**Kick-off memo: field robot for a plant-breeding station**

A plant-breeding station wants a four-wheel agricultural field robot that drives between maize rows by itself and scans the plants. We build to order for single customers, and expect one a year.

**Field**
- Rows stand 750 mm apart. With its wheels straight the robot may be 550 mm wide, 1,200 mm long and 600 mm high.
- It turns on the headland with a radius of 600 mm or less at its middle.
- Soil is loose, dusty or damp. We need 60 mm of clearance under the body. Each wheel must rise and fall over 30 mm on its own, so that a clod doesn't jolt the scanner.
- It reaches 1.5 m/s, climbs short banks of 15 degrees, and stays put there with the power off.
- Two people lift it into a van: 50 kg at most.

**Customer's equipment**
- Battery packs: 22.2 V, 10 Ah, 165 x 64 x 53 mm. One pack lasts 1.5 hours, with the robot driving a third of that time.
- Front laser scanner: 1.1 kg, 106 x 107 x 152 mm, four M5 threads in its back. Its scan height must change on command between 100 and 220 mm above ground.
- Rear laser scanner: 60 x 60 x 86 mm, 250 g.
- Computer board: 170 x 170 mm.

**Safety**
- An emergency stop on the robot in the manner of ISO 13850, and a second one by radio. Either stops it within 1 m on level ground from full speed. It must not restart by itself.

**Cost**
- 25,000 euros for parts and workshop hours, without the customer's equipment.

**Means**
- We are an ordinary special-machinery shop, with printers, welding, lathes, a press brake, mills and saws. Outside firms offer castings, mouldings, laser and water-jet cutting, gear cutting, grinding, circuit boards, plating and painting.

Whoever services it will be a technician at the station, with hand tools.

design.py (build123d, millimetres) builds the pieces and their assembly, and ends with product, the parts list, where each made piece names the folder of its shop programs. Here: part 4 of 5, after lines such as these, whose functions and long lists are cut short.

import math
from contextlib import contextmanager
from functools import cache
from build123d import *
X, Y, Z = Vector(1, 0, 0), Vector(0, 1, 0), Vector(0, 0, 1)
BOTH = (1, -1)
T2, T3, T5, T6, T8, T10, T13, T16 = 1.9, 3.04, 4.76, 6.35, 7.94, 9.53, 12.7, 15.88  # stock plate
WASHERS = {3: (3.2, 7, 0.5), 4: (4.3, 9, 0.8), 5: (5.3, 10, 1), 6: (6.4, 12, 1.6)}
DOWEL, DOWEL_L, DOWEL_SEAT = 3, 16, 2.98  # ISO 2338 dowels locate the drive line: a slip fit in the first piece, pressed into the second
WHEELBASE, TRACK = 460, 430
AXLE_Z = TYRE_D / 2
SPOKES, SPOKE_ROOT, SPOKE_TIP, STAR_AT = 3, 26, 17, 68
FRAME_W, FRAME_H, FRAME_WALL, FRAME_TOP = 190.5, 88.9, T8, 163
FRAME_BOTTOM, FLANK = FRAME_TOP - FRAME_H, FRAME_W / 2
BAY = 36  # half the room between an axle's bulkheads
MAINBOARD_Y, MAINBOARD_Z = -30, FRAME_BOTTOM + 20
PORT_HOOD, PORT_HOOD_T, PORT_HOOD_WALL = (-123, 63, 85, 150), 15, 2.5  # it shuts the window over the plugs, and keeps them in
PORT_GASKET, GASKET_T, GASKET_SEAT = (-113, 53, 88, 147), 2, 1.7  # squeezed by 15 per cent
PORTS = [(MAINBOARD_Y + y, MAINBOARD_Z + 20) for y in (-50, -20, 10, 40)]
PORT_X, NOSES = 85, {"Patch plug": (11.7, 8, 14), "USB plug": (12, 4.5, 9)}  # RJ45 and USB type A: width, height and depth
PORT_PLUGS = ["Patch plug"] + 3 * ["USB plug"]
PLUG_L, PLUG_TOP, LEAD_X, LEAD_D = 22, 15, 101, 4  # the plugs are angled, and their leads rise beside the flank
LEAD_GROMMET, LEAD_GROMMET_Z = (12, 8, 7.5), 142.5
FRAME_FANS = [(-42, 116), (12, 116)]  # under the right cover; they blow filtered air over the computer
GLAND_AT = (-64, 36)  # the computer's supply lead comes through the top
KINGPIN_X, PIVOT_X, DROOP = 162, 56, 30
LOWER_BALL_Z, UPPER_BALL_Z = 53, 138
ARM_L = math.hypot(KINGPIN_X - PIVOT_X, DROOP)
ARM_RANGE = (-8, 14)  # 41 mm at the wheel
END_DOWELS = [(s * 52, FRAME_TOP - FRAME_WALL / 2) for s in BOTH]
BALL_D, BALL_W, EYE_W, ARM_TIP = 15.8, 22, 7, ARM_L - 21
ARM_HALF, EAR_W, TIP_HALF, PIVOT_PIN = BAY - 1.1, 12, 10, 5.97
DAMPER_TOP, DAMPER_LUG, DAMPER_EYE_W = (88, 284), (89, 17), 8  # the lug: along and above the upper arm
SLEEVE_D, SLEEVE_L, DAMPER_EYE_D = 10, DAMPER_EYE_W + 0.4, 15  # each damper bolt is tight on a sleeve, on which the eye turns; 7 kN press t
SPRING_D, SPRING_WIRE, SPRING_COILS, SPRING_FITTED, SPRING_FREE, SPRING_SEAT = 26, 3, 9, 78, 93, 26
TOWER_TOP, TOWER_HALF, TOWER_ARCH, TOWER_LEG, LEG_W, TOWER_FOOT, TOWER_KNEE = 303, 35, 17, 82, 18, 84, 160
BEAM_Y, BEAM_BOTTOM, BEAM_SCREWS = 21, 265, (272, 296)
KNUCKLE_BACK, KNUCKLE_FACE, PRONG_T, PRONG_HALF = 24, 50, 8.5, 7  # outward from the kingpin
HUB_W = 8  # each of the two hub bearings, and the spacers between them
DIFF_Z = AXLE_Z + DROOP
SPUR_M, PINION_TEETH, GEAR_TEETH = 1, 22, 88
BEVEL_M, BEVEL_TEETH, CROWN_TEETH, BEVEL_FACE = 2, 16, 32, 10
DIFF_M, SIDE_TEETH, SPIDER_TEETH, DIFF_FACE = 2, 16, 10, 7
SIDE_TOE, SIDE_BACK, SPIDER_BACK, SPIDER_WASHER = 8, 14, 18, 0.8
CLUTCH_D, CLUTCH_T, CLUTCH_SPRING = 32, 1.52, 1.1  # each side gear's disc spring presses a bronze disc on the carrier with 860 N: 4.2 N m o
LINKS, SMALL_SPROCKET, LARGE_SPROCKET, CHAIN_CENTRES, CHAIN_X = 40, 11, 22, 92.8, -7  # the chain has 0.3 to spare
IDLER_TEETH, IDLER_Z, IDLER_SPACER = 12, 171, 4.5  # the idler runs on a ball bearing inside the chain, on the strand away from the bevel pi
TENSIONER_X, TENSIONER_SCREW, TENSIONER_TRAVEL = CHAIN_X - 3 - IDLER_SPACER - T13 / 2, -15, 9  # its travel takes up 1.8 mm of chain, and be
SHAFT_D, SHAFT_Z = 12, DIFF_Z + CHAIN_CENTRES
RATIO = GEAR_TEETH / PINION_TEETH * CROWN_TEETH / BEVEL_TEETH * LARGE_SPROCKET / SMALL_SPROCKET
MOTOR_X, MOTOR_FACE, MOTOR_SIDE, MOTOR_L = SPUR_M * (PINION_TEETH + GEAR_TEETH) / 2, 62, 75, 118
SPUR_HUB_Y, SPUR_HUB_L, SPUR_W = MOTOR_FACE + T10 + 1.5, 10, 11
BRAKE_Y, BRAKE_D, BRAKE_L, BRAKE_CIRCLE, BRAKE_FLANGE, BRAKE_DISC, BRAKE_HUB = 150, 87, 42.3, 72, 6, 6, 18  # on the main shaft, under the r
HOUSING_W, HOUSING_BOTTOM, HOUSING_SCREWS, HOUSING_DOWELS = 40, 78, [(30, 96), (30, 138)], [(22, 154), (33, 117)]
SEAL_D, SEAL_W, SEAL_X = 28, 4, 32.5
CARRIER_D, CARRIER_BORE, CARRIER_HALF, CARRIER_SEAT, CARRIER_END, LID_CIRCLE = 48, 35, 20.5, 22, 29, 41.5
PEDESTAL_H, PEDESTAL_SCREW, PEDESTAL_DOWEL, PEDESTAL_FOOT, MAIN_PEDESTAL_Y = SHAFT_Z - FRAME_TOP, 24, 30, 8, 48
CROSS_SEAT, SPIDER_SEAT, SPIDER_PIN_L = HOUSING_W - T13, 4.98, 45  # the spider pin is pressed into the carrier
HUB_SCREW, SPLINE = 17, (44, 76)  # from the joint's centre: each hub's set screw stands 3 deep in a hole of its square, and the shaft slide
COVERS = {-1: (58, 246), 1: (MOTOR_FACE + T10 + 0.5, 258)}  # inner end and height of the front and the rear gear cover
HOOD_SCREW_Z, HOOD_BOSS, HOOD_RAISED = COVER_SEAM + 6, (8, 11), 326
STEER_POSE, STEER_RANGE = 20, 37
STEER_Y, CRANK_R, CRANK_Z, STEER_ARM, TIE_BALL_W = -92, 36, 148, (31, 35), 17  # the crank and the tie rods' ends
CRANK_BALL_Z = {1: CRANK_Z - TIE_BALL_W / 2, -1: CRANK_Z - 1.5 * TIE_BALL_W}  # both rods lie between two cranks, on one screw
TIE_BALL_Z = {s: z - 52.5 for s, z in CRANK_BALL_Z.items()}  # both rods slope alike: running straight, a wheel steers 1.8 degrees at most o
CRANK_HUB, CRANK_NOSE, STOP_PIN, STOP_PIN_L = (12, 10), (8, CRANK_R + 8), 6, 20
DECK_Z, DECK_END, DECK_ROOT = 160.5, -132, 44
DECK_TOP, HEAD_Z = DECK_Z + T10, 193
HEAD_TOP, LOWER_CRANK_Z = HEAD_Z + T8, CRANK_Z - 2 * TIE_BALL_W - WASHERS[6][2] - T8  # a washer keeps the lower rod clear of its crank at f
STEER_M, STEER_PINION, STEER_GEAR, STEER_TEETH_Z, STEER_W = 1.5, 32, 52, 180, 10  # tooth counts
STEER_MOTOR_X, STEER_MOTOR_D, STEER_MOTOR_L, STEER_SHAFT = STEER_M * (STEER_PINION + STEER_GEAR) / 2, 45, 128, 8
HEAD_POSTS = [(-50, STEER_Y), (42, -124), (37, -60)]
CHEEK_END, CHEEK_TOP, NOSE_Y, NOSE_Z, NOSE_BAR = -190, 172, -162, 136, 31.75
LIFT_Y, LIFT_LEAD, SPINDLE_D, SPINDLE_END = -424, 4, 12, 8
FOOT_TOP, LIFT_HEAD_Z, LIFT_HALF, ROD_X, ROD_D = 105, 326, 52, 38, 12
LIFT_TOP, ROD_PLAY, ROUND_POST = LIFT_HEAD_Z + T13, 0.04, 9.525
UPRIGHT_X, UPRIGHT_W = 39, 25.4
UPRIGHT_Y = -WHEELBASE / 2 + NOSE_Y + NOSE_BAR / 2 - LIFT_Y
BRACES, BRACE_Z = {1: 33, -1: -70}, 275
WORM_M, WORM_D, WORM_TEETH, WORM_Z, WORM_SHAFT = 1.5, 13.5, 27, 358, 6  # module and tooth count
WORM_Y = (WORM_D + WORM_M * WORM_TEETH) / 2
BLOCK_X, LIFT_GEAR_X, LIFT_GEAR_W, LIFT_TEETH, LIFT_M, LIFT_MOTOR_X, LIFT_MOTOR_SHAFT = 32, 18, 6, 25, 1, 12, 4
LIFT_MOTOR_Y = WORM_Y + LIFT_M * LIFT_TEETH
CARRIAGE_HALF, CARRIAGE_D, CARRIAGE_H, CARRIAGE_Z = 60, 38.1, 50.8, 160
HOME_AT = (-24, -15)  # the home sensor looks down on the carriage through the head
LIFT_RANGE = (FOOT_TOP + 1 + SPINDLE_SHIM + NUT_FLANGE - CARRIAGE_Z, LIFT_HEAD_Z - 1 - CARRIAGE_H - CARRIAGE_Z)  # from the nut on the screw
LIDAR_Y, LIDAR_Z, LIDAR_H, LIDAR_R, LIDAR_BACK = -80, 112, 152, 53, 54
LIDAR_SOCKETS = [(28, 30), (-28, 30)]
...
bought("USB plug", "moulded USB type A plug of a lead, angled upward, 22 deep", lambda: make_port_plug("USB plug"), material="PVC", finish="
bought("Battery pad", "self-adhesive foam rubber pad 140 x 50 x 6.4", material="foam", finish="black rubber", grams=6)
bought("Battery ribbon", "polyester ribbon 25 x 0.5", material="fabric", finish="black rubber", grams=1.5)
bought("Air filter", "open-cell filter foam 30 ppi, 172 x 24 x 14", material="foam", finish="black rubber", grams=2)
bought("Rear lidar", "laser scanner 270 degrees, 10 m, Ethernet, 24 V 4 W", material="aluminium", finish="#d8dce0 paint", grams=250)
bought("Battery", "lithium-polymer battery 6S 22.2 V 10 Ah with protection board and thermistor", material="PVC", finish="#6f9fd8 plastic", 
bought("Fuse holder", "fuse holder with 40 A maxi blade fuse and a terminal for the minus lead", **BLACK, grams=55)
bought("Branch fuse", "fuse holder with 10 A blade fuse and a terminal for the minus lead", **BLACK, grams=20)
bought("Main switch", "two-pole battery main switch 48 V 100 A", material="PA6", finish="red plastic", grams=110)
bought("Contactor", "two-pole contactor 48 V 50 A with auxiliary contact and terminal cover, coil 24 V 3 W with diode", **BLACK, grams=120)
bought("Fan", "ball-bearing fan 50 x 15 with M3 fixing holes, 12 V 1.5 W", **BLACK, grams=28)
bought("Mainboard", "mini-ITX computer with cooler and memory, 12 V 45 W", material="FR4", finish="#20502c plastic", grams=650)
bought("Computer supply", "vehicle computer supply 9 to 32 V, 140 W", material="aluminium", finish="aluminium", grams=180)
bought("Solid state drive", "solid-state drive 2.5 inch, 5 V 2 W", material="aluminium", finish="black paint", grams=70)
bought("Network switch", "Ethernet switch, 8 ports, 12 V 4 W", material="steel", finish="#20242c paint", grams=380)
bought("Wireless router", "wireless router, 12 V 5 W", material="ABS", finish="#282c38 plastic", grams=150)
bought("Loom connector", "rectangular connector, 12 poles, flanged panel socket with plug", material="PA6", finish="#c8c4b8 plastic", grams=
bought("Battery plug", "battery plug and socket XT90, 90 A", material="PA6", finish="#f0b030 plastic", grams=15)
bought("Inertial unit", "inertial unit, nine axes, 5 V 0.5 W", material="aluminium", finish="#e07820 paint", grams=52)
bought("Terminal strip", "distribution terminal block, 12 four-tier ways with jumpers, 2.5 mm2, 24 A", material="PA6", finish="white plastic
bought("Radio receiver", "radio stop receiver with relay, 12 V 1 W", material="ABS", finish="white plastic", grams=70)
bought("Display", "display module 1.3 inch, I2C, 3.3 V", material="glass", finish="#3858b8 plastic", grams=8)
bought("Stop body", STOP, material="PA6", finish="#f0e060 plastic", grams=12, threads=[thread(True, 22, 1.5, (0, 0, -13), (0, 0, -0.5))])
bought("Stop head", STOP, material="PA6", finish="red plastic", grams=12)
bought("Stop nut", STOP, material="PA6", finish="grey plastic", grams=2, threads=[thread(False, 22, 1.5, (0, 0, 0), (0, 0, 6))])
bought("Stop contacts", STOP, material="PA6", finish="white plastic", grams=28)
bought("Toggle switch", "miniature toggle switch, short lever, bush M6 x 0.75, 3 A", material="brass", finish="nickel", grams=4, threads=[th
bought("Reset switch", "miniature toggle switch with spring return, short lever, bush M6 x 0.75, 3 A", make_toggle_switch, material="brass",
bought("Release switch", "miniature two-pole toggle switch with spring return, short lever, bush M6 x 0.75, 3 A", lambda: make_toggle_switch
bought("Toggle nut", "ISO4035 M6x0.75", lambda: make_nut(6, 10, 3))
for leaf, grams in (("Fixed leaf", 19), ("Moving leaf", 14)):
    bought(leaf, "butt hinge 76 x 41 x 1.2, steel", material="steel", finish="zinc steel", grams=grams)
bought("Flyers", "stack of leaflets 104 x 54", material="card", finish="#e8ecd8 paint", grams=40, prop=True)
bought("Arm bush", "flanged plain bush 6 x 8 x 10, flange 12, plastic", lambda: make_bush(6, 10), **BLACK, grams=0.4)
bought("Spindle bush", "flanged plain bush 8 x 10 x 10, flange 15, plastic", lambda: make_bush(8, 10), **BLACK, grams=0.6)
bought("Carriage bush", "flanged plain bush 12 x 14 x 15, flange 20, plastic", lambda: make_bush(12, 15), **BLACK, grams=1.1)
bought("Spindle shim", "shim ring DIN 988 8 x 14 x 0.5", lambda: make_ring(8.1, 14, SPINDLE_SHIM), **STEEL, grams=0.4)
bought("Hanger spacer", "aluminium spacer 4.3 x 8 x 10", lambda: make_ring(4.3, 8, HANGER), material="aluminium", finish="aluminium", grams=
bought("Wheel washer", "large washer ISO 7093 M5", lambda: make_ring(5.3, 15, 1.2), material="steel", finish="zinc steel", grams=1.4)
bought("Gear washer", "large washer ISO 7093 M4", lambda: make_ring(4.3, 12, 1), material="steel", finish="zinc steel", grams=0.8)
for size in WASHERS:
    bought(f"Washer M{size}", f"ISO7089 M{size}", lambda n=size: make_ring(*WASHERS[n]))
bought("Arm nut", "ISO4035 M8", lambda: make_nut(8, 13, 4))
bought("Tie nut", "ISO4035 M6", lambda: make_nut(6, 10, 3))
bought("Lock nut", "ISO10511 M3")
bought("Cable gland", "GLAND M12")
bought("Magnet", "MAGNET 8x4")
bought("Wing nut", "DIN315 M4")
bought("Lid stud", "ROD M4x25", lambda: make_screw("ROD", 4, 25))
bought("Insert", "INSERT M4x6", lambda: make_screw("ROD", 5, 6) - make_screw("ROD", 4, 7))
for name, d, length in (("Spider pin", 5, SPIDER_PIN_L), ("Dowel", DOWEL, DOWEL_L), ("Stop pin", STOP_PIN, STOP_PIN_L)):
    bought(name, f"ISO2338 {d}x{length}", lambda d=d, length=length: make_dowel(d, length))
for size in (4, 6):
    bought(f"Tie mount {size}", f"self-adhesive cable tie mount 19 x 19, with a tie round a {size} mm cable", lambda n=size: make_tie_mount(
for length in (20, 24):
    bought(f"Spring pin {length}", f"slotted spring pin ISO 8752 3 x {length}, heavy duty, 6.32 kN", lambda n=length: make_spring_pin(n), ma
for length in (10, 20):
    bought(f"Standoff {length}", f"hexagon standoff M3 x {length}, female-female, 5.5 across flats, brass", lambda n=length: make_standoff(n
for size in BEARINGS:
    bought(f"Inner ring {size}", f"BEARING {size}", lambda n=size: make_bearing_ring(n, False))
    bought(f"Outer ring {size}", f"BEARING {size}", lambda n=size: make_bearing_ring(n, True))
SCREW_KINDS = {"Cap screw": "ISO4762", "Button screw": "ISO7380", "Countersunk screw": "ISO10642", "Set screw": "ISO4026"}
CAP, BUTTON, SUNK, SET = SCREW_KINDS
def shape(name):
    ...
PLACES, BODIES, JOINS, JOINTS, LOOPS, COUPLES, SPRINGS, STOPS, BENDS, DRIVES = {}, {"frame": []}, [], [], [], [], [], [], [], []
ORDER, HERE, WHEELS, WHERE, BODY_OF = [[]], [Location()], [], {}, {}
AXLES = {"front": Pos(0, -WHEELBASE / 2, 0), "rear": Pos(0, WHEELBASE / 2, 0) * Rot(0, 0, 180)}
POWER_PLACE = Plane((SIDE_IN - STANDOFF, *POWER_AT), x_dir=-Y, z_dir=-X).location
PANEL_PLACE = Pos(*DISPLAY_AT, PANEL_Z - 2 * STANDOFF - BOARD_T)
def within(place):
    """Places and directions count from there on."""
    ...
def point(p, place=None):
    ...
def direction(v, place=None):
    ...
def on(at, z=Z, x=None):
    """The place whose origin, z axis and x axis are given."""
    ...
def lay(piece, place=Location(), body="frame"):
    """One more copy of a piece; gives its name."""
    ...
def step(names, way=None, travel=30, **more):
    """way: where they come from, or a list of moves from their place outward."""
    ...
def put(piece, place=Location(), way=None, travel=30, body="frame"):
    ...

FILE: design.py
@contextmanager
def group(name, way, travel=60):
    """What is put inside is built aside, and then goes in as one."""
    ORDER.append([])
    yield
    steps = ORDER.pop()
    ORDER[-1].append({"group": name, "steps": steps})
    step(["@" + name], way, travel)


def holes_of(copy, tag):
    """The places of a copy's holes, with z pointing out of each."""
    found = [h for h in shape(copy.rpartition("-")[0]).holes if h["tag"] == tag]
    return [(HERE[-1].inverse() * WHERE[copy] * on(h["at"], -h["along"]), h) for h in found]


def screw(kind, d, length, places, body="frame", spare=2):
    piece = f"{kind} M{d}x{length}"
    if piece not in PIECES:
        bought(piece, f"{SCREW_KINDS[kind]} M{d}x{length}", lambda: make_screw(SCREW_KINDS[kind], d, length))
    rows = {}
    for place in places:
        rows.setdefault(tuple(round(v, 3) + 0 for v in direction(Z, place)), []).append(lay(piece, place, body))
    for way, names in rows.items():
        step(names, Vector(way), length + spare)
    return [name for names in rows.values() for name in names]


def screws(copy, tag, kind, length, d=None, flip=False, spare=2):
    """A screw in each of a copy's holes with that tag; flip: from the hole's other end; spare: how far its tip starts from the hole."""
    found = holes_of(copy, tag)
    places = [place * Pos(0, 0, -h["depth"]) * Rot(180, 0, 0) if flip else place for place, h in found]
    return screw(kind, d or found[0][1]["d"], length, places, BODY_OF[copy], spare)


def set_screw(copy, axis_gap, length):
    """A set screw in a hub, with its tip on the shaft; axis_gap is the hub's wall."""
    (place, h), = holes_of(copy, "set")
    screw(SET, h["d"], length, [place * Pos(0, 0, length - axis_gap)], BODY_OF[copy])


def washered(copy, tag, kind, length):
    """The same, with a washer under each head."""
    found = holes_of(copy, tag)
    d = found[0][1]["d"]
    step([lay(f"Washer M{d}", place) for place, _ in found], Vector(direction(Z, found[0][0])), 6)
    screw(kind, d, length, [place * Pos(0, 0, WASHERS[d][2]) for place, _ in found])


def lock_nuts(copy, tag, grip):
    """Nuts on the screws in those holes, that far from the heads."""
    found = holes_of(copy, tag)
    step([lay("Lock nut", place * Pos(0, 0, -grip) * Rot(180, 0, 0), BODY_OF[copy]) for place, _ in found], -Vector(direction(Z, found[0][0])), 9)


def pin(hub, shaft, length=20):
    (place, h), = holes_of(hub, "pin")
    name = put(f"Spring pin {length}", place * Pos(0, 0, (length - h["depth"]) / 2), Vector(direction(Z, place)), length + 2, BODY_OF[hub])
    JOINS.extend([[name, hub, "press"], [name, shaft, "press"]])  # the pin is 3.4 across until it is driven in, and is drawn as fitted


def bearing(size, place, seat, body, way, travel=20):
    """Its outer ring is pressed into seat and its inner ring turns with body; gives the inner ring."""
    outer, inner = lay(f"Outer ring {size}", place, BODY_OF[seat]), lay(f"Inner ring {size}", place, body)
    step([outer, inner], way, travel)
    JOINS.append([outer, seat, "press"])  # a k5 shaft is drawn at the ring's own size, and balls and seals are left out
    return inner


def pressed(piece, place, seat, way, travel=20):
    JOINS.append([name := put(piece, place, way, travel, BODY_OF[seat]), seat, "press"])
    return name


def dowels(copy, tag, seat):
    """Dowels that are driven through a copy's holes into seat."""
    for place, _ in holes_of(copy, tag):
        pressed("Dowel", place * Pos(0, 0, -DOWEL_L), seat, Vector(direction(Z, place)), DOWEL_L + 2)


def joint(name, kind, base, at, axis, moves=None, **more):
    JOINTS.append({"name": name, "type": kind, "on": base, "moves": moves or name, "at": point(at), "axis": direction(axis), **more})


def loop(first, second, at, axis=None):
    LOOPS.append({"between": [first, second], "at": point(at), **({"axis": direction(axis)} if axis else {"type": "ball"})})


def couple(follower, driver, ratio, pair, **more):
    COUPLES.append({"follows": follower, "drive": driver, "ratio": ratio, "between": list(pair), **more})


def differential(end):
    """Carrier, housing and bulkheads; gives the carrier cup and the housing's halves."""
    carrier, centre = f"{end} differential", Vector(0, 0, DIFF_Z)
    joint(carrier, "hinge", "frame", centre, X)
    gears, housings = {}, {}

    def half(piece, s):
        body, out = f"{end} side gear {s}", on(centre, s * X, Y)
        shell = put(piece, on(centre, -s * X, Y), s * X, body=carrier)
        pressed("Journal bush", out * Pos(0, 0, CARRIER_END), shell, s * X)
        put("Output shaft", on(centre, s * X, -Z), s * X, 40, body)
        put("Clutch disc", out * Pos(0, 0, SIDE_BACK + CLUTCH_SPRING), -s * X, 36, body)
        put("Clutch spring", out * Pos(0, 0, SIDE_BACK), -s * X, 36, body)
        gears[s] = put("Side gear", out, -s * X, 36, body)
        put("Gear washer", out * Pos(0, 0, SIDE_TOE - 1), -s * X, 30, body)
        screw(BUTTON, 4, 8, [out * Pos(0, 0, SIDE_TOE - 1) * Rot(180, 0, 0)], body)
        joint(body, "hinge", carrier, centre, X)
        return shell

    for x, z in END_DOWELS:
        pressed("Dowel", on((x, BAY, z), Y), "Frame channel-1", -Y)
    with group(carrier, -Y, 80):
        cup = half("Carrier cup", -1)
        for s in BOTH:
            body = f"{end} spider {s}"
            gears[body] = put("Spider gear", on(centre, s * Y, X) * Rot(0, 0, 180 / SPIDER_TEETH), X, 32, body)
            put("Spider washer", on(centre + Y * s * SPIDER_BACK, s * Y), X, 32, body)
            joint(body, "hinge", carrier, centre, s * Y)
        pressed("Spider pin", on(centre - Y * SPIDER_PIN_L / 2, Y), cup, Y, 56)
        with group(f"{end} carrier lid", X, 20):
            lid = half("Carrier lid", 1)
        screws(lid, "cup", SUNK, 10)
        for s in BOTH:
            couple(f"{end} spider {s}", f"{end} side gear -1", SIDE_TEETH / SPIDER_TEETH, (gears[f"{end} spider {s}"], gears[-1]))
        couple(f"{end} side gear 1", f"{end} spider 1", -SPIDER_TEETH / SIDE_TEETH, (gears[1], gears[f"{end} spider 1"]))
        for s, shell in ((-1, cup), (1, lid)):
            with group(f"{end} housing {s}", s * X, 50):
                housings[s] = put("Differential housing", Pos(centre) * Rot(0, 0, 90 - 90 * s))
                JOINS.append([bearing("6804", on(centre + X * s * CARRIER_SEAT, s * X), housings[s], carrier, -s * X, 32), shell, "press"])
                pressed("Shaft seal", on(centre + X * s * SEAL_X, s * X), housings[s], s * X)
        inner = put("Inner bulkhead", Pos(0, BAY, 0), Y)
        for s in BOTH:
            dowels(inner, f"housing dowels {s}", housings[s])
        screws(inner, "housing", SUNK, 20)
        outer = put("Outer bulkhead", Pos(0, -BAY, 0), -Y)
        screws(outer, "housing", SUNK, 20)
    screws(inner, "frame", CAP, 20)
    return cup, housings


def pedestal(place, shaft, way):
    """A pedestal with its bearing, pushed onto the shaft from way."""
    with group(f"pedestal {len(PLACES.get('Pedestal', [])) + 1}", way, 45):
        block = put("Pedestal", place)
        JOINS.append([bearing("6901", place, block, BODY_OF[shaft], -Vector(direction(Z, place))), shaft, "press"])
    return block


def main_drive():
    """Motor, spur pair, main shaft and brake; gives the bevel pinions and the motor."""
    axis, blocks, pinions = on((0, 0, SHAFT_Z), Y, X), [], {}
    joint("main shaft", "hinge", "frame", (0, 0, SHAFT_Z), Y)
    joint("drive motor", "hinge", "frame", (MOTOR_X, 0, SHAFT_Z), Y)
    with group("main drive", Z, 100):
        bracket = put("Motor bracket", Pos(0, MOTOR_FACE, 0))
        ring = bearing("6902", axis * Pos(0, 0, MOTOR_FACE), bracket, "main shaft", -Y)
        face, mesh = on((MOTOR_X, MOTOR_FACE, SHAFT_Z), Y, -X), Rot(0, 0, 180 / PINION_TEETH)
        step([motor := lay("Drive motor", face), rotor := lay("Drive motor shaft", face * mesh, "drive motor")], -Y, 40)
        screws(bracket, "motor", CAP, 20)
        pinion = put("Motor pinion", on((MOTOR_X, SPUR_HUB_Y + SPUR_HUB_L, SHAFT_Z), Y, X) * mesh, Y, 30, "drive motor")
        pin(pinion, rotor)
        shaft = put("Main shaft", axis, -Y, 160, "main shaft")
        JOINS.append([ring, shaft, "press"])
        gear = put("Main gear", axis * Pos(0, 0, SPUR_HUB_Y + SPUR_HUB_L), Y, 150, "main shaft")
        pin(gear, shaft, 24)
        pressed("Brake key", axis * Pos(0, 0, KEY_Y), shaft, X, 10)
        with group("brake", Y, 110):
            holder, flange = put("Brake bracket", Pos(0, BRAKE_Y, 0)), on((0, BRAKE_Y, SHAFT_Z), -Y, X)
            step([brake := lay("Brake body", flange), lay("Brake rotor", flange, "main shaft")], -Y, 20)
            screws(brake, "bracket", CAP, 50)
        for end, axle in AXLES.items():
            with within(axle):
                blocks.append(pedestal(on((0, MAIN_PEDESTAL_Y, SHAFT_Z), Y, -X), shaft, -Y))
                pinions[end] = put("Bevel pinion", on((0, 0, SHAFT_Z), Y, X), -Y, 30, "main shaft")
                pin(pinions[end], shaft)
    for block in blocks:
        dowels(block, "dowels", "Frame channel-1")
        screws(block, "foot", CAP, 16)
    dowels("Frame channel-1", "bracket dowels", bracket)
    dowels("Frame channel-1", "brake dowels", holder)
    screws("Frame channel-1", "brackets", CAP, 16)
    couple("drive motor", "main shaft", -GEAR_TEETH / PINION_TEETH, (pinion, gear))
    return pinions, [motor, rotor]


def tensioner(end):
    """Gives the idler, which pushes the chain toward the robot's end, away from the bevel pinion."""
    body, width = f"{end} idler", BEARINGS["626"][3]
    centre = Vector(0, -IDLER_Y, IDLER_Z)
    seat = min((Vector(0, -v.X, DIFF_Z + v.Y) - centre for v in map(chain_roller, range(LINKS // 2))), key=lambda v: v.length)
    axis = on(centre, X, seat)
    ring = axis * Pos(0, 0, CHAIN_X - width / 2)
    joint(body, "hinge", "frame", centre + X * CHAIN_X, X)
    with group(f"{end} tensioner", [Z * 18, -Y * 50]):
        put("Chain tensioner", block := Pos(TENSIONER_X, 0, FRAME_TOP) * Rot(0, 0, 180))
        put("Idler spacer", ring * Pos(0, 0, -IDLER_SPACER), X)
        with group(body, X, 20):
            idler = put("Chain idler", axis, body=body)
            bearing("626", ring, idler, "frame", -X)
        screw(CAP, 6, 20, [ring * Pos(0, 0, width)])
    put("Washer M5", clamp := block * Pos(0, TENSIONER_SCREW, T16), Z, 6)
    screw(CAP, 5, 25, [clamp * Pos(0, 0, WASHERS[5][2])])
    return idler


def cross_drive(end, pinion, large, housings):
    body, axis = f"{end} cross shaft", on((0, 0, SHAFT_Z), X, Y)
    joint(body, "hinge", "frame", (0, 0, SHAFT_Z), X)
    idler = tensioner(end)
    with group(body, [-Y * 14, Z * 90]):
        shaft = put("Cross shaft", axis, body=body)
        small = put("Small sprocket", axis, -X, 50, body)
        pin(small, shaft)
        crown = put("Crown wheel", axis * Rot(0, 0, -180 / CROWN_TEETH), X, 40, body)
        pin(crown, shaft)
        blocks = [pedestal(on((s * CROSS_SEAT, 0, SHAFT_Z), s * X, s * Y), shaft, s * X) for s in BOTH]
    for s, block in zip(BOTH, blocks):
        dowels(block, "dowels", housings[s])
        screws(block, "foot", CAP, 16)
    step([chain := lay("Roller chain", on((0, 0, DIFF_Z), X, Y))], in_place="threaded")  # a worn chain draws the new one in after it
    screws(put("Chain hatch", Pos(0, 0, HOUSING_BOTTOM), -Z), "housing", BUTTON, 6)
    if end == "front":
        couple(body, "front differential", LARGE_SPROCKET / SMALL_SPROCKET, (small, large), belt=chain)
        couple("main shaft", body, -CROWN_TEETH / BEVEL_TEETH, (pinion, crown))
    else:
        couple(body, "main shaft", BEVEL_TEETH / CROWN_TEETH, (crown, pinion))
        couple("rear differential", body, SMALL_SPROCKET / LARGE_SPROCKET, (large, small), belt=chain)
    couple(f"{end} idler", body, SMALL_SPROCKET / IDLER_TEETH, (idler, small), belt=chain)


def tie_ends(s, crank, wheel):
    """The balls of the tie rod on side s, with crank and knuckle turned by those angles."""
    inner = Vector(0, CRANK_R).rotate(Axis.Z, crank) + Vector(0, STEER_Y, CRANK_BALL_Z[s])
    return inner, Vector(s * STEER_ARM[0], -STEER_ARM[1]).rotate(Axis.Z, wheel) + Vector(s * KINGPIN_X, 0, TIE_BALL_Z[s])


def wheel_angle(s, crank):
    low, high, length = -50, 50, math.dist(*tie_ends(s, 0, 0))
    while high - low > 1e-7:
        low, high = (middle, high) if s * (math.dist(*tie_ends(s, crank, middle := (low + high) / 2)) - length) < 0 else (low, middle)
    return low


def corner_name(end, s):
    return f"{end} {'left' if (s > 0) == (end == 'front') else 'right'}"


def hub_place(s):
    """On the kingpin, with z along the wheel's axis and x along the pin of its Cardan fork."""
    out = (X * s).rotate(Axis.Z, wheel_angle(s, -STEER_POSE))
    return on((s * KINGPIN_X, 0, AXLE_Z), out, Z), out


def corner(end, s):
    """Arms, half shaft and knuckle of one wheel."""
    name, (hub, out) = corner_name(end, s), hub_place(s)
    knuckle, wheel, slope = f"{name} knuckle", f"{name} wheel", Vector(s * (KINGPIN_X - PIVOT_X), 0, -DROOP).normalized()
    for piece, z in (("Lower arm", LOWER_BALL_Z), ("Upper arm", UPPER_BALL_Z)):
        body, pivot, ball = f"{name} {piece.lower()}", Vector(s * PIVOT_X, 0, z + DROOP), Vector(s * KINGPIN_X, 0, z)
        place = on(pivot, slope.cross(Y * s), slope)
        with group(body, slope, 50):
            arm = put(piece, place, body=body)
            for side in BOTH:
                pressed("Arm bush", on(pivot + Y * side * ARM_HALF, Y * side), arm, Y * side)
            if z == LOWER_BALL_Z:
                with group(f"{body} end", slope, 20):
                    step([lay("Arm rod end", place * Pos(ARM_L, 0, 0), body), lay("Arm ball", Pos(ball), knuckle)])
                    put("Arm nut", on(pivot + slope * ARM_TIP, slope, Y), -slope, 22, body)
            else:
                step([race := lay("Upper race", place * Pos(ARM_L, 0, 0), body), lay("Upper ball", Pos(ball), knuckle)], -slope.cross(Y * s), 25)
                JOINS.append([race, arm, "press"])
        put("Pivot pin", on(pivot, Y), -Y, 95)
        screw(SET, 4, 6, [on(pivot + Vector(s * (PIVOT_PIN / 2 + 6), -BAY - T10 / 2, 0), s * X)])
        if z == LOWER_BALL_Z:
            joint(f"{name} suspension", "hinge", "frame", pivot, -s * Y, body, range=list(ARM_RANGE), holds_by="load")  # the wheel's load moves it against the spring
            joint(f"{name} kingpin", "ball", body, ball, Z, knuckle)
        else:
            joint(body, "hinge", "frame", pivot, -s * Y)
            loop(body, knuckle, ball)

    inner, outer = Vector(s * PIVOT_X, 0, DIFF_Z), Vector(s * KINGPIN_X, 0, AXLE_Z)
    plunge, cross_in, shaft, cross_out = [f"{name} {part}" for part in ("plunge", "inner cross", "half shaft", "outer cross")]
    gear, tube = f"{end} side gear {s}", on(inner, slope, Y)
    step([inner_hub := lay("Cardan hub", on(inner, -s * X, Z), gear), lay("Cardan cross", on(inner, X, Y), cross_in), lay("Cardan shaft", tube, shaft), lay("Cardan sleeve", tube, plunge),
          lay("Cardan cross", on(outer, X, Y), cross_out), outer_hub := lay("Cardan hub", hub, wheel)], s * X, 20)
    screws(inner_hub, "inner", SET, 8)
    joint(cross_in, "hinge", gear, inner, Z)
    joint(shaft, "hinge", cross_in, inner, Y)
    joint(plunge, "slide", shaft, inner + slope * sum(SPLINE) / 2, slope)
    joint(cross_out, "hinge", plunge, outer, Y)
    for side in BOTH:  # the two trunnions of the outer cross
        loop(cross_out, wheel, outer + Z * side * 7)

    with group(knuckle, out, 50):
        upright = put("Left knuckle" if s > 0 else "Right knuckle", on(outer, Z, out), body=knuckle)
        deep, between, shallow = [hub * Pos(0, 0, KNUCKLE_FACE - k * HUB_W) for k in (3, 2, 1)]
        rings = [bearing("6001", deep, upright, wheel, out, 30)]
        step([lay("Hub ring", between, knuckle), lay("Hub sleeve", between, wheel)], out)
        rings.append(bearing("6001", shallow, upright, wheel, out))
        screws(upright, "keepers", BUTTON, 6)
        stub = put("Stub axle", hub, -out, 90, wheel)
        JOINS.extend([ring, stub, "press"] for ring in rings)
    screws(outer_hub, "outer", SET, 8)
    screw(CAP, 6, 30, [on((s * KINGPIN_X, 0, LOWER_BALL_Z - BALL_W / 2), -Z), on((s * KINGPIN_X, 0, UPPER_BALL_Z + BALL_W / 2))], knuckle)
    joint(wheel, "hinge", knuckle, outer + out * (KNUCKLE_FACE - 8), out * s * (1 if end == "front" else -1))

def steering(end):
    body, motor_body, axis = f"{end} steering", f"{end} steering motor", Pos(0, STEER_Y, 0) * Rot(0, 0, -STEER_POSE)
    ratio = -STEER_GEAR / STEER_PINION
    turn = Pos(STEER_MOTOR_X, STEER_Y, 0) * Rot(0, 0, -STEER_POSE * ratio + 180 / STEER_PINION)
    locks = {s: s * STEER_RANGE - STEER_POSE for s in BOTH}
    joint(body, "hinge", "frame", (0, STEER_Y, DECK_TOP), -Z, range=sorted(locks.values()))
    joint(motor_body, "hinge", "frame", (STEER_MOTOR_X, STEER_Y, HEAD_Z), -Z)
    for s in BOTH:
        name = corner_name(end, s)
        rod, (inner, outer) = f"{name} tie rod", tie_ends(s, -STEER_POSE, wheel_angle(s, -STEER_POSE))
        along, middle = (outer - inner).normalized(), (inner + outer) / 2
        up = along.cross(Z).cross(along)
        with group(rod, -Y, 70):
            put("Tie rod", on(middle + along * TIE_ROD / 2, along), body=rod)
            for ball, way, holder in ((inner, -along, body), (outer, along, f"{name} knuckle")):
                put("Tie nut", on(ball - way * TIE_SHANK, -way), way, 20, rod)
                step([lay("Tie rod end", on(ball, up, way), rod), lay("Tie ball", Pos(ball), holder)], way, 15)
        screw(CAP, 6, 25, [on(outer + Z * s * TIE_BALL_W / 2, s * Z)], f"{name} knuckle")
        joint(rod, "ball", body, inner, Z)
        loop(rod, f"{name} knuckle", outer)
    with group(body, Z, 100):
        deck = put("Steering deck", Pos(0, 0, DECK_Z))
        stops = {s: pressed("Stop pin", Pos(*stop_pin(s), DECK_TOP - STOP_PIN_L), deck, Z, STOP_PIN_L + 2) for s in BOTH}
        rings = [bearing("6902", Pos(0, STEER_Y, DECK_TOP - BEARINGS["6902"][3]), deck, body, Z)]
        shaft = put("Steering shaft", axis, Z, 80, body)
        pin(upper := put("Upper crank", axis * Pos(0, 0, CRANK_Z), -Z, 60, body), shaft, 24)
        pin(gear := put("Steering gear", axis * Pos(0, 0, STEER_TEETH_Z), Z, 50, body), shaft)
        step([lay("Head post", Pos(x, y, DECK_TOP)) for x, y in HEAD_POSTS], Z)
        with group(f"{end} steering head", Z, 50):
            head = put("Steering head", Pos(0, 0, HEAD_Z))
            rings.append(bearing("6901", Pos(0, STEER_Y, HEAD_Z), head, body, -Z))
            step([motor := lay("Steering motor", Pos(STEER_MOTOR_X, STEER_Y, HEAD_TOP)), rotor := lay("Steering motor shaft", turn * Pos(0, 0, HEAD_TOP), motor_body)], Z, 35)
            screws(head, "motor", SUNK, 16)
            pin(pinion := put("Steering pinion", turn * Pos(0, 0, STEER_TEETH_Z), -Z, 25, motor_body), rotor)
        screws(head, "posts", CAP, 40)
        step([encoder := lay("Encoder body", Pos(0, STEER_Y, HEAD_TOP)), collar := lay("Encoder rotor", Pos(0, STEER_Y, HEAD_TOP), body)], Z, 20)
        screws(encoder, "tether", CAP, 6)
        set_screw(collar, 5, 5)
    screws(deck, "bulkhead", CAP, 20)
    put("Washer M6", axis * Pos(0, CRANK_R, LOWER_CRANK_Z + T8), -Z, 10, body)
    pin(lower := put("Lower crank", axis * Pos(0, 0, LOWER_CRANK_Z), -Z, 15, body), shaft, 24)
    screws(lower, "rods", CAP, 55)
    JOINS.extend([ring, shaft, "press"] for ring in rings)
    couple(motor_body, body, ratio, (pinion, gear))
    STOPS.extend({"joint": body, "at": locks[s], "between": [upper, stops[s]]} for s in BOTH)
    DRIVES.append({"joint": body, "by": [motor, rotor], "rated": 11, "peak": 16, "speed": 130})


def lidar_lift():
    """The lift, on the nose bar."""
    worm_axis, motor_axis = on((0, WORM_Y, WORM_Z), X, -Y), on((0, LIFT_MOTOR_Y, WORM_Z), X, -Y)
    uprights = [put(piece, Pos(s * UPRIGHT_X, UPRIGHT_Y, 0), Y) for s, piece in zip(BOTH, ("Left upright", "Right upright"))]
    for upright in uprights:
        screws(upright, "nose", CAP, 20)
    foot = put("Lift foot", Pos(0, 0, FOOT_TOP), -Z)
    screws(foot, "uprights", SUNK, 20)
    pressed("Spindle bush", Pos(0, 0, FOOT_TOP), foot, Z)
    shim = put("Spindle shim", Pos(0, 0, FOOT_TOP + 1), Z)
    step([lay("Guide rod", Pos(s * ROD_X, 0, FOOT_TOP)) for s in BOTH], Z, 60)
    screws(foot, "rods", CAP, 25)
    with group("carriage", Z, 260):
        block = put("Carriage", body="lift")
        for s in BOTH:
            pressed("Carriage bush", Pos(s * ROD_X, 0, CARRIAGE_Z + CARRIAGE_H), block, Z)
            pressed("Carriage bush", on((s * ROD_X, 0, CARRIAGE_Z), -Z), block, -Z)
        step([nut := lay("Lead nut", Pos(0, 0, CARRIAGE_Z), "lift"), spindle := lay("Lead screw", Rot(0, 0, 90), "lead screw")], -Z, 240)
        screws(nut, "carriage", SUNK, 10)
        scanner = Pos(0, LIDAR_Y, LIDAR_Z)
        step([lay(f"Lidar {part}", scanner, "lift") for part in ("housing", "window", "base", "display")], -Y)
        screws(block, "lidar", BUTTON, 45)
        sides = [put("Cage side", Pos(s * (CARRIAGE_HALF + T6 / 2), 0, 0), s * X, body="lift") for s in BOTH]
        band = put("Lidar band", Pos(0, LIDAR_Y, BAND_Z), -Y, 120, "lift")
        for side, flip in zip(sides, (False, True)):
            screws(side, "carriage", CAP, 16, flip=flip)
            screws(side, "band", BUTTON, 10, flip=flip)
        screws(put("Lidar guard", Pos(0, LIDAR_Y, GUARD_Z), -Y, 150, "lift"), "cage", BUTTON, 10)
        for piece, (x, y) in zip(("Network plug", "Angled plug"), LIDAR_SOCKETS):
            put(piece, scanner * Pos(x, y, LIDAR_H + 10) * Rot(0, 0, 22), Z, 20, "lift")
    with group("lift head", Z, 70):
        head = put("Lift head", Pos(0, 0, LIFT_HEAD_Z))
        pressed("Spindle bush", on((0, 0, LIFT_HEAD_Z), -Z), head, -Z)
        put("Home sensor", Pos(*HOME_AT, LIFT_HEAD_Z), Z, 15)
        put("Sensor nut", Pos(*HOME_AT, LIFT_TOP), Z, 20)
    screws(head, "rods", CAP, 25)
    screws(head, "uprights", SUNK, 20)
    pin(wheel := put("Worm wheel", Pos(0, 0, WORM_Z) * Rot(0, 0, 90), Z, 50, "lead screw"), spindle, 24)
    set_screw(put("Spindle cap", Pos(0, 0, WORM_Z + 4), Z, 25, "lead screw"), 7.02, 6)
    with group("worm", [Y * 5, Z * 50]):
        shaft = put("Worm shaft", worm_axis, body="worm")
        set_screw(worm := put("Worm", worm_axis, -X, 60, "worm"), 3.5, 4)
        set_screw(gear := put("Lift gear", on((LIFT_GEAR_X + LIFT_GEAR_W, WORM_Y, WORM_Z), -X, Y), X, 30, "worm"), 4, 4)
        for s in BOTH:
            with group(f"worm block {s}", s * X, 15):
                block = put("Worm block", on((s * (BLOCK_X + T10 / 2), WORM_Y, WORM_Z), s * X, s * Y))
                JOINS.append([bearing("626", on((s * (BLOCK_X + T10), WORM_Y, WORM_Z), -s * X), block, "worm", s * X), shaft, "press"])
    screws(head, "blocks", CAP, 20)
    with group("lift motor", Y, 40):
        angle = put("Motor angle", Pos(LIFT_MOTOR_X, LIFT_MOTOR_Y, LIFT_TOP))
        step([motor := lay("Lift motor", motor_axis * Pos(0, 0, LIFT_MOTOR_X)), rotor := lay("Lift motor shaft", motor_axis * Pos(0, 0, LIFT_MOTOR_X), "lift motor")], -X, 15)
        screws(angle, "motor", CAP, 6)
        set_screw(pinion := put("Lift pinion", on((LIFT_GEAR_X + LIFT_GEAR_W, LIFT_MOTOR_Y, WORM_Z), -X, Y), X, 20, "lift motor"), 4, 4)
    screws(head, "angle", CAP, 16)
    joint("lift", "slide", "frame", (ROD_X, 0, CARRIAGE_Z + CARRIAGE_H / 2), Z, range=list(LIFT_RANGE))
    STOPS.extend({"joint": "lift", "at": at, "between": pair} for at, pair in zip(LIFT_RANGE, ([nut, shim], ["Carriage bush-1", head])))
    joint("lead screw", "hinge", "frame", (0, 0, LIFT_TOP), Z)
    joint("worm", "hinge", "frame", (0, WORM_Y, WORM_Z), X)
    joint("lift motor", "hinge", "frame", (LIFT_MOTOR_X, LIFT_MOTOR_Y, WORM_Z), X)
    couple("lead screw", "lift", -360 / LIFT_LEAD, (spindle, nut), unit=True)
    couple("worm", "lead screw", WORM_TEETH, (worm, wheel), unit=True)  # worm and wheel are sold as a matched pair, with no housing
    couple("lift motor", "worm", -1, (pinion, gear))
    DRIVES.append({"joint": "lift", "by": [motor, rotor], "rated": 100, "peak": 140, "speed": 11.8})  # with 0.37 for the worm, 0.35 for the screw, and the bridge's 2 A


def nose_and_towers(end):
    with group(f"{end} nose", -Y, 80):
        put("Nose bar", Pos(0, NOSE_Y, NOSE_Z))
        if end == "front":
            with within(Pos(0, LIFT_Y + WHEELBASE / 2, 0)):
                lidar_lift()
        cheeks = [put("Cheek", Pos(s * (FLANK - T8 / 2), 0, 0), s * X) for s in BOTH]
        for cheek, flip in zip(cheeks, (False, True)):
            screws(cheek, "nose", CAP, 20, flip=flip)
            screws(cheek, "cross", CAP, 16, flip=flip)
    for cheek, flip in zip(cheeks, (False, True)):
        screws(cheek, "deck", BUTTON, 16, flip=flip)
    for s in BOTH:
        damper(end, s)
    towers = [put("Damper tower", Rot(0, 0, 90 - 90 * s) * Pos(FLANK, 0, 0), Z, 230) for s in BOTH]
    for tower in towers:
        screws(tower, "legs", BUTTON, 16)
    beam = put("Cross beam", Rot(0, 0, 180) * Pos(0, BEAM_Y, 0), Z, 60)
    if end == "front":
        for x, upright in zip(BRACES.values(), ("Left upright-1", "Right upright-1")):
            put("Lift brace", on((x, -BEAM_Y - T10, BRACE_Z), -Y), [X * (BRACES[-1] - 1 - x), Z * 110])
            screws(upright, "brace", CAP, 20)
        screws(beam, "braces", CAP, 20)
    put("Cross beam", Pos(0, BEAM_Y, 0), Z, 60)
    for tower in towers:
        screws(tower, "beams", BUTTON, 20)
    for s in BOTH:
        top = Vector(s * DAMPER_TOP[0], 0, DAMPER_TOP[1])
        step([lay("Damper spacer", on(top, side * Y)) for side in BOTH], Z, 30)
        screw(CAP, 6, 60, [on(top + Y * s * (BEAM_Y + T10), Y * s)])


def damper(end, s):
    name = corner_name(end, s)
    body, rod, arm = f"{name} damper", f"{name} damper rod", f"{name} upper arm"
    top, foot = [Vector(s * x, 0, z) for x, z in (DAMPER_TOP, damper_foot())]
    up = (top - foot).normalized()
    place = on(top, up, Y.cross(up))
    with group(body, up, 160):
        step([tube := lay("Damper body", place, body), stem := lay("Damper rod", place, rod), rubber := lay("Bump rubber", place * Pos(0, 0, -SPRING_SEAT - SPRING_FITTED), rod)])
        spring = put("Damper spring", place * Pos(0, 0, -SPRING_SEAT - SPRING_FITTED), up, 115, body)
        put("Spring collar", place * Pos(0, 0, -SPRING_SEAT), up, 40, body)
        step([lay("Damper sleeve", on(eye - Y * SLEEVE_L / 2, Y), holder) for eye, holder in ((top, "frame"), (foot, arm))], Y, 12)
    screw(CAP, 6, 20, [on(foot - Y * s * TIP_HALF, -Y * s)], arm)
    joint(body, "hinge", "frame", top, Y)
    joint(rod, "slide", body, top - up * 80, up)
    loop(rod, arm, foot, Y)
    SPRINGS.append({"copy": spring, "from": [body, point(top - up * SPRING_SEAT)], "to": [rod, point(top - up * (SPRING_SEAT + SPRING_FITTED))]})
    STOPS.extend({"joint": f"{name} suspension", "at": at, "between": [stem, tube]} for at in ARM_RANGE)
    BENDS.append([rubber, tube])


def road_wheel(end, s):
    (hub, out), body = hub_place(s), f"{corner_name(end, s)} wheel"
    put("Wheel spacer", hub, out, 45, body)
    spin = hub * Rot(0, 0, 90 * s)
    with group(body, out, 90):
        barrel = put("Rim barrel", spin, body=body)
        put("Wheel star", spin * Pos(0, 0, STAR_AT), out, 30, body)
        screws(barrel, "star", SUNK, 12)
        JOINS.append([tyre := put("Tyre", spin * Pos(0, 0, TRACK / 2 - KINGPIN_X), out, 80, body), barrel, "glue"])
    put("Wheel washer", hub * Pos(0, 0, STAR_AT + T10), out, 15, body)
    screw(BUTTON, 5, 12, [hub * Pos(0, 0, STAR_AT + T10 + 1.2)], body)
    WHEELS.append([body, tyre])


def posts(copy, tag, length, thickness):
    """Standoffs on the far side of a plate, each with its screw."""
    found = holes_of(copy, tag)
    step([lay(f"Standoff {length}", place * Pos(0, 0, -thickness - length)) for place, _ in found], -Vector(direction(Z, found[0][0])), 15)
    screws(copy, tag, BUTTON, 2 * math.ceil(thickness / 2 + 1.8))


def door(piece, middles, x, z, floor_t, most, tab=False):
    """A pane that folds outward and down about the box's lower edge at (x, z); gives its catch, which still lacks the screw that the magnet holds on."""
    body = piece.lower()
    with group(body, -X, 20):
        pane = put(piece, body=body)
        magnets = [lay("Magnet", place * Pos(0, 0, -PANE), body) for place, _ in holes_of(pane, "magnets")]
        step(magnets, -X, 8)
        JOINS.extend([magnet, pane, "glue"] for magnet in magnets)
        if tab:
            JOINS.append([put("Door tab", Pos(x, 0, 0), -X, 10, body), pane, "glue"])
    for y in middles:
        step(leaves := [lay("Moving leaf", on((x, y, z), X, Z), body), lay("Fixed leaf", Pos(x, y, z))], -X - Z, 10)
        for leaf, thickness in zip(leaves, (PANE, floor_t)):
            screws(leaf, "pane", BUTTON, 10 if thickness == PANE else 12)
            lock_nuts(leaf, "pane", HINGE_T + thickness)
    joint(body, "hinge", "frame", (x - HINGE_R, middles[0], z - HINGE_R), -Y, range=[0, most], holds_by=(catch := magnets[:1]))
    return catch


def grommets(piece, places, way):
    step([lay(piece, place) for place in places], way, 10)


def computer():
    put("Cable gland", Pos(*GLAND_AT, FRAME_TOP), Z, 12)
    for y, z in FRAME_FANS:
        screws(put("Fan", on((-FLANK, y, z), -X, Y), -X), "frame", CAP, 20)
    with group("computer", -Z, 70):
        belly = put("Belly cover", Pos(0, 0, FRAME_BOTTOM))
        posts(belly, "posts", 2 * STANDOFF, T2)
        screws(put("Mainboard", Pos(0, MAINBOARD_Y, MAINBOARD_Z), Z), "posts", BUTTON, 6, 3)
        step([lay("Computer supply", Pos(0, SUPPLY_Y, FRAME_BOTTOM)), lay("Solid state drive", Pos(0, DRIVE_Y, FRAME_BOTTOM))], Z)
        screws(belly, "supply", BUTTON, 6)
        washered(belly, "drive", BUTTON, 5)
    screws(belly, "frame", BUTTON, 8)


def side_covers():
    left, right = [on((s * FLANK, 0, 0), s * X, s * Y) for s in BOTH]
    screws(put("Left side cover", left, X), "frame", BUTTON, 10)
    JOINS.append([put("Port gasket", left, X), "Frame channel-1", "glue"])
    step([lay(kind, on((PORT_X, y, z), X, Y)) for kind, (y, z) in zip(PORT_PLUGS, PORTS)], X, 40)
    step([lay("Lead grommet", left * Pos(y, LEAD_GROMMET_Z, GASKET_T)) for y, _ in PORTS], X)
    screws(put("Port hood", left, X), "frame", BUTTON, 20)
    with group("right side cover", -X, 30):
        cover = put("Right side cover", right)
        JOINS.append([put("Air filter", right, X), cover, "glue"])
    screws(cover, "frame", BUTTON, 35)


def side_box():
    """Gives its two stays."""
    with group("side box", -Z, 40):
        front = put("Side front frame", Pos(0, SIDE_FRONT, 0))
        for x, z in FANS:
            screws(put("Fan", on((x, SIDE_FRONT + T5, z), Y), Y), "frame", CAP, 20)
        step(rails := [lay("Side rail", Pos(x, SIDE_MID, z)) for x, z in RAILS], Y)
        screws(front, "rails", BUTTON, 12)
        screws(put("Side rear frame", Pos(0, SIDE_REAR, 0), Y), "rails", BUTTON, 12)
        grommets("Floor grommet", [on((REAR_WAY[0], SIDE_REAR - T5, REAR_WAY[1]), Y)], Y)
        strikes = screws(rails[0], "strike", SUNK, 12)
        with group("side floor", [-Z * 20, -X * 110]):
            floor = put("Side floor")
            door("Side door", DOOR_HINGES, SIDE_OUT - PANE, SIDE_BOTTOM - PANE, PANE, DOOR_OPEN, tab=True).append(strikes[0])
        screws(floor, "rails", BUTTON, 12)
        step([lay("Contactor", Pos(*CONTACTOR_AT, SIDE_BOTTOM) * Rot(0, 0, 90)), *[lay("Branch fuse", Pos(*at, SIDE_BOTTOM)) for at in BRANCH_FUSES.values()]], Z, 140)
        screws(floor, "units", BUTTON, 10)
        with group("power board", X, 40):
            back = put("Side back")
            grommets("Back grommet", [on((SIDE_IN, *BACK_WAY), X)], X)
            posts(back, "board", STANDOFF, T2)
            screws(put("Power board", POWER_PLACE, -X), "posts", BUTTON, 6, 3)
        screws(back, "rails", BUTTON, 10)
        step(stays := [lay("Side stay", Pos(-FLANK, y, 0)) for y in STAYS], X)
        for stay in stays:
            screws(stay, "rail", BUTTON, 20)
        screws(put("Side roof", way=Z), "rails", BUTTON, 12)
        grommets("Floor grommet", [Pos(x, y, SIDE_TOP) for x, y in FLOOR_WAYS[:2]], Z)
        step([lay("Hanger spacer", Pos(x, y, BOX_Z - HANGER)) for x, y in HANGERS], Z)
    return stays


def upper_blocks(wall, inside):
    """A cross wall gets its two upper corner blocks on the bench; gives the screw on which the flap's magnet holds."""
    spots = [min(CUBES, key=lambda at: (Vector(at) - h["at"]).length) for _, h in holes_of(wall, "upper blocks")]
    step((blocks := {at: lay("Corner block", Pos(at)) for at in spots}).values(), inside)
    screws(wall, "upper blocks", BUTTON, 12)
    return [screws(block, "strike", SUNK, 12)[0] for at, block in blocks.items() if at in FLAP_BLOCKS]


def top_box():
    for end, axle in AXLES.items():
        with within(axle * Pos(0, 0, TOWER_TOP)), group(f"{end} box support", Z, 40):
            tube = put("Box support")
            for _, h in holes_of(tube, "sleeves"):
                pressed("Crush sleeve", Pos(h["at"]), tube, -Z, TUBE_H + 2)
    with group("top box", Z, 170):
        floor = put("Box floor")
        step([lay("Corner block", Pos(at)) for at in CUBES if at[2] < BOX_FLOOR + CUBE], Z)
        screws(floor, "blocks", BUTTON, 12)
        grommets("Floor grommet", [Pos(x, y, BOX_Z) for x, y in FLOOR_WAYS], Z)
        catch = door("Box flap", FLAP_HINGES, -BOX_HALF, BOX_Z, FLOOR_T, FLAP_OPEN)
        posts(floor, "boards", STANDOFF, FLOOR_T)
        step([lay(piece, Pos(*at, BOX_FLOOR)) for piece, (at, _) in zip(("Network switch", "Inertial unit", "Terminal strip", "Radio receiver", "Main switch", "Wireless router"), BOX_UNITS)], Z)
        screws(floor, "units", BUTTON, 10)
        step(mounts := [lay(f"Tie mount {d}", Pos(x, y, BOX_FLOOR)) for d, x, y in TIES.values()], Z)
        JOINS.extend([mount, floor, "glue"] for mount in mounts)
        step([lay("Lid post", Pos(x, y, BOX_FLOOR)) for x, y in LID_POSTS], Z)
        screws(floor, "posts", BUTTON, 12)
        feet = []
        for s, piece in zip(BOTH, ("Left post foot", "Right post foot")):
            with group(piece.lower(), Z, 30):
                feet.append(put(piece, Pos(0, 0, BOX_FLOOR)))
                put("Panel post", Pos(s * POST_AT[0], POST_AT[1], 0), Z)
                screws(feet[-1], "post", SUNK, 16)
        stays = side_box()
        washered(floor, "side box", BUTTON, 20)
        for at in CONTROLLERS:
            screws(put("Controller board", Pos(*at, BOX_FLOOR + STANDOFF), Z), "posts", BUTTON, 6, 3)
        for piece in ("Box partition", "Box rear"):
            with group(piece.lower(), Z, 80):
                upper_blocks(wall := put(piece), -Y)
            screws(wall, "blocks", BUTTON, 12, spare=6)
        for piece, way in (("Box end frame", -X), ("Box rim", Z)):
            screws(put(piece, way=way, travel=80), "blocks", BUTTON, 12)
    washered(floor, "front support", CAP, 45)
    for foot in feet:
        screws(foot, "support", CAP, 50)
    for stay in stays:
        screws(stay, "frame", BUTTON, 16)
    with group("box front", [-Y * 14, Z * 80]):
        catch += upper_blocks(front := put("Box front"), Y)
        put("Front strip", Pos(0, BOX_FRONT + PANE, 0), Y)
        screws(front, "strip", BUTTON, 8)
        step([lay("Front plate", Pos(0, BOX_FRONT + PANE + T5 / 2, 0) * Rot(0, 0, 90 - 90 * s)) for s in BOTH], Y)
        screws(front, "plates", BUTTON, 8)
        for kind, (x, z) in zip(("Lift", "Front"), FRONT_SOCKETS):
            put(f"{kind} socket", on((x, BOX_FRONT, z), -Y), -Y)
            put("Socket nut", on((x, BOX_FRONT + PANE, z), Y), Y, 12)
            put(f"{kind} plug", on((x, BOX_FRONT - 12, z), -Y), -Y, 20)
    screws(front, "blocks", BUTTON, 12)
    screws(put("Box left wall", way=X, travel=80), "blocks", BUTTON, 12)
    with group("box lid", Z, 40):
        put("Box lid")
        screws(loom := put("Loom connector", Pos(*LOOM_AT, BOX_TOP), Z), "lid", BUTTON, 12)
        lock_nuts(loom, "lid", 2 + PANE)
    step([lay("Lid stud", Pos(x, y, WALL_TOP + 15)) for x, y in LID_POSTS], Z)
    step([lay("Wing nut", Pos(x, y, BOX_TOP)) for x, y in LID_POSTS], Z, 15)
    JOINS.append([put("Flyers", Pos(9, 2, BOX_TOP) * Rot(0, 0, 32), Z), "Box lid-1", "rests"])
    with group("stop panel", Z, 50):
        panel, face = put("Stop panel", Pos(0, 0, PANEL_Z)), PANEL_Z + T3
        JOINS.append([put("Display", Pos(*DISPLAY_AT, PANEL_Z), -Z), panel, "glue"])
        step([lay(f"Stop {part}", Pos(*STOP_AT, face)) for part in ("body", "head")], Z)
        put("Stop nut", Pos(*STOP_AT, PANEL_Z - 6), -Z)
        put("Stop contacts", Pos(*STOP_AT, face), -Z)
        step([lay("Reset switch", Pos(*RESET_AT, face)), lay("Release switch", Pos(*RELEASE_AT, face)), lay("Toggle switch", Pos(*TOGGLE_AT, face))], -Z)
        step([lay("Toggle nut", Pos(*at, face)) for at in (RESET_AT, RELEASE_AT, TOGGLE_AT)], Z, 15)
        posts(panel, "board", 2 * STANDOFF, T3)
        screws(put("Panel board", PANEL_PLACE, -Z), "posts", BUTTON, 6, 3, flip=True)
    screws(panel, "posts", BUTTON, 10)


def inserts(case):
    for place, _ in holes_of(case, "inserts"):
        pressed("Insert", place, case, Vector(direction(Z, place)), 10)  # they are knurled, and melted in with an iron


def gear_covers():
    for end in ("Front", "Rear"):
        with group(f"{end.lower()} gear cover", Z, 110):
            inserts(cover := put(f"{end} gear cover"))
        screws(cover, "frame", BUTTON, 12)


def gear_hoods():
    """They go on under the finished boxes, by the way that they come off for greasing and for setting the chains."""
    for name, end in (("Front", -1), ("Rear", 1)):
        up, inward, out = Z * (HOOD_RAISED - COVERS[end][1]), -end * Y, X * 170
        screws(put(f"{name} axle hood", way=[inward * 82, up, out]), "cover", BUTTON, 8)
        screws(put(f"{name} shaft hood", way=[up, inward * 14, out]), "cover", BUTTON, 8)


def rear_stack():
    with group("rear shelf", Y, 110):
        shelf = put("Rear shelf")
        put("Rear lidar", Pos(0, REAR_LIDAR_Y, CHEEK_TOP), -Z)
        screws(shelf, "lidar", BUTTON, 10)
    screws(shelf, "cheeks", SUNK, 12)
    with group("fuse case", Z, 50):
        case = put("Fuse case")
        put("Fuse holder", Pos(0, FUSE_Y, SHELF_TOP + CASE_WALL), Z, 45)
        screws(case, "fuse", SUNK, 8)
    inserts(case := put("Battery case", way=Z))
    washered(case, "shelf", CAP, 55)
    nest = Pos(0, CASE_MID, FUSE_CASE_TOP + CASE_WALL)
    JOINS.append([put("Battery ribbon", nest, Z, 65), case, "glue"])
    put("Battery", nest, Z, 65)
    with group("battery lid", Z, 30):
        lid = put("Battery lid")
        JOINS.append([put("Battery pad", Pos(0, CASE_MID, BATTERY_CASE_TOP), -Z), lid, "glue"])
    screws(lid, "case", BUTTON, 10)
    put("Battery plug", on(PLUG_AT, PLUG_WAY, X), -X)


def at_each_axle(work):
    results = {}
    for end, axle in AXLES.items():
        with within(axle):
            results[end] = work(end)
    return results


def build():
    put("Frame channel")
    axles = at_each_axle(differential)
    pinions, motor = main_drive()
    at_each_axle(lambda end: cross_drive(end, pinions[end], *axles[end]))
    DRIVES.append({"joint": "front differential", "by": motor, "rated": 8.2, "peak": 36, "speed": 3700 * 6 / RATIO, "brake": True})  # the motor's whole output, which both axles share
    computer()
    at_each_axle(lambda end: [corner(end, s) for s in BOTH])
    at_each_axle(steering)
    gear_covers()
    at_each_axle(nose_and_towers)
    side_covers()
    rear_stack()
    top_box()
    gear_hoods()
    at_each_axle(lambda end: [road_wheel(end, s) for s in BOTH])
    wiring()


def copies(piece):
    return [place * shape(piece) for place in PLACES[piece]]

# Cables. The rails:
#   battery  22.2 V, 40 A fuse: battery, XT90 plug, fuse holder, two-pole main switch and contactor (2 x 4 mm2, silicone); beside the contactor a 10 A fuse feeds the power board (2 x 2.5 mm2)
#   motors   22.2 V behind the two-pole contactor: the drive motor's own controller (2 x 4 mm2; 11 A, and 30 A for the peak's 48 A in the winding) and,
#            through a 10 A fuse and the terminal block, both steering motors' controllers (1 mm2 with a CAN pair; 2 A, 6 A peak each)
#   computer 22.2 V, 7.5 A fuse on the power board: the computer's supply, which feeds mainboard, solid-state drive and the channel's two fans
#   sensors  22.2 V, 3 A fuse on the power board: both lidars, the stop loop, the contactor's coil (0.13 A) and the brake (0.8 A to open, 0.4 A to hold)
#   12 V     5 A converter with an 8 A choke on the power board: the side box's fans, network switch, router, radio receiver, watchdog relay, both controller boards,
#            both steering encoders and the home sensor (1.3 A), and the lift (3.3 A in all while it starts or stalls)
#   5 V      1 A converter on the power board: panel board and display; the inertial unit hangs on the computer's USB
# Each way of the terminal block belongs to one rail (TERMINAL_WAYS). Its four tiers are plus, minus, CAN high and CAN low; the CAN tiers are jumpered all along.
# The front controller drives the lift motor (H-bridge, 1.4 A, 2 A peak), whose 12 V pass the contactor's auxiliary contact, and reads on that line whether the contactor is in.
# Motor, two-channel encoder and home sensor share the lift's eight-pin plug. The rear controller reads the panel, and its plugs for motor, contactor and safety stay empty.
# CAN joins both controllers, the three motors and the encoders; each controller reaches the computer by USB. Lidars, router and computer meet at the network switch.
# The stop button's contacts, the radio receiver's relay and a watchdog relay lie in series with a self-holding relay on the power board, which feeds the contactor's coil and the brake.
# The front controller's safety lead carries two signals. Its pulses hold the watchdog relay through a charge pump; it sends them only while the computer's commands arrive
# in time. The three motors are dead while the contactor is out, so it asks for their CAN messages, in time and without a fault, from 2 s after the contactor has come in.
# Its brake output switches the brake's return: off until all three motors answer and at every halt, and half duty once the brake is open.
# Either stop, the main switch, a blown fuse, a motor's trip, a hung computer or controller or a broken safety lead cuts all four motors and lets the brake close:
# 16 N m at the wheels stop the robot from 2 m/s in 0.6 m, and hold it on 25 degrees. Nothing starts again until the reset switch is worked. The lift's worm holds by itself.
# While the release switch is held, it feeds both ends of the brake directly, so that the robot can be pushed; a diode keeps that from the loop, and the motors stay dead.
# Of the battery's 222 Wh, 178 are used. With every unit at its rated power the robot takes 93 W standing, and 162 W at 1 m/s on soil, 4 W of them in the brake:
# that is 1.5 h when it drives a third of the time, and 1.1 h without a halt.

CABLES = []  # single wires are gathered into cables, a cable ends at one point for all its cores, and of the cable ties only four are drawn


def cable(d, colour, start, leaves, *way, end, arrives, riding=0):
    """From start through the points of its way to end; the last `riding` points ride on the lift. A point may be (point, direction)."""
    rows = [(start, leaves), *[w if len(w) == 2 else (w, None) for w in way], (end, arrives)]
    points, through = [Vector(p) for p, _ in rows], []
    for k, (p, (_, heading)) in enumerate(zip(points, rows)):
        heading = (points[k + 1] - p).normalized() + (p - points[k - 1]).normalized() if heading is None else Vector(heading)
        through.append(["lift" if k >= len(rows) - riding else "frame", [round(v, 2) for v in p], [round(v, 3) for v in heading.normalized()]])
    CABLES.append({"d": d, "finish": f"{colour} rubber", "through": through})


def floor_way(k, heading, x=0, y=0):
    return (FLOOR_WAYS[k][0] + x, FLOOR_WAYS[k][1] + y, BOX_Z - 4 * (k < 2)), heading


def tie(name, heading):
    d, x, y = TIES[name]
    return (x, y, BOX_FLOOR + TIE_BASE + d / 2), heading


def power_plug(name):
    return point((*POWER_PLUGS[name], BOARD_T + 2), POWER_PLACE)


def panel_plug(name):
    return point((*PANEL_PLUGS[name], BOARD_T + 2), PANEL_PLACE)


def controller_plug(k, name):
    return Vector(CONTROLLERS[k]) + Vector(*CONTROLLER_PLUGS[name], BOX_FLOOR + STANDOFF + BOARD_T + 2)


def terminal(rail, k, side):
    """The kth way of a rail; side -1 faces forward."""
    return TERMINALS_AT[0] - 44 + 8 * TERMINAL_WAYS[rail][k], TERMINALS_AT[1] + 10 * side, BOX_FLOOR + 6


def switch_port(k):
    return SWITCH_AT[0] - 63 + 18 * k, SWITCH_AT[1] - 36, BOX_FLOOR + 13.5


def computer_port(k):
    return LEAD_X, PORTS[k][0], PORTS[k][1] + PLUG_TOP


def hood_way(k):
    return (LEAD_X, PORTS[k][0], PORT_HOOD[3] + 4), -Z
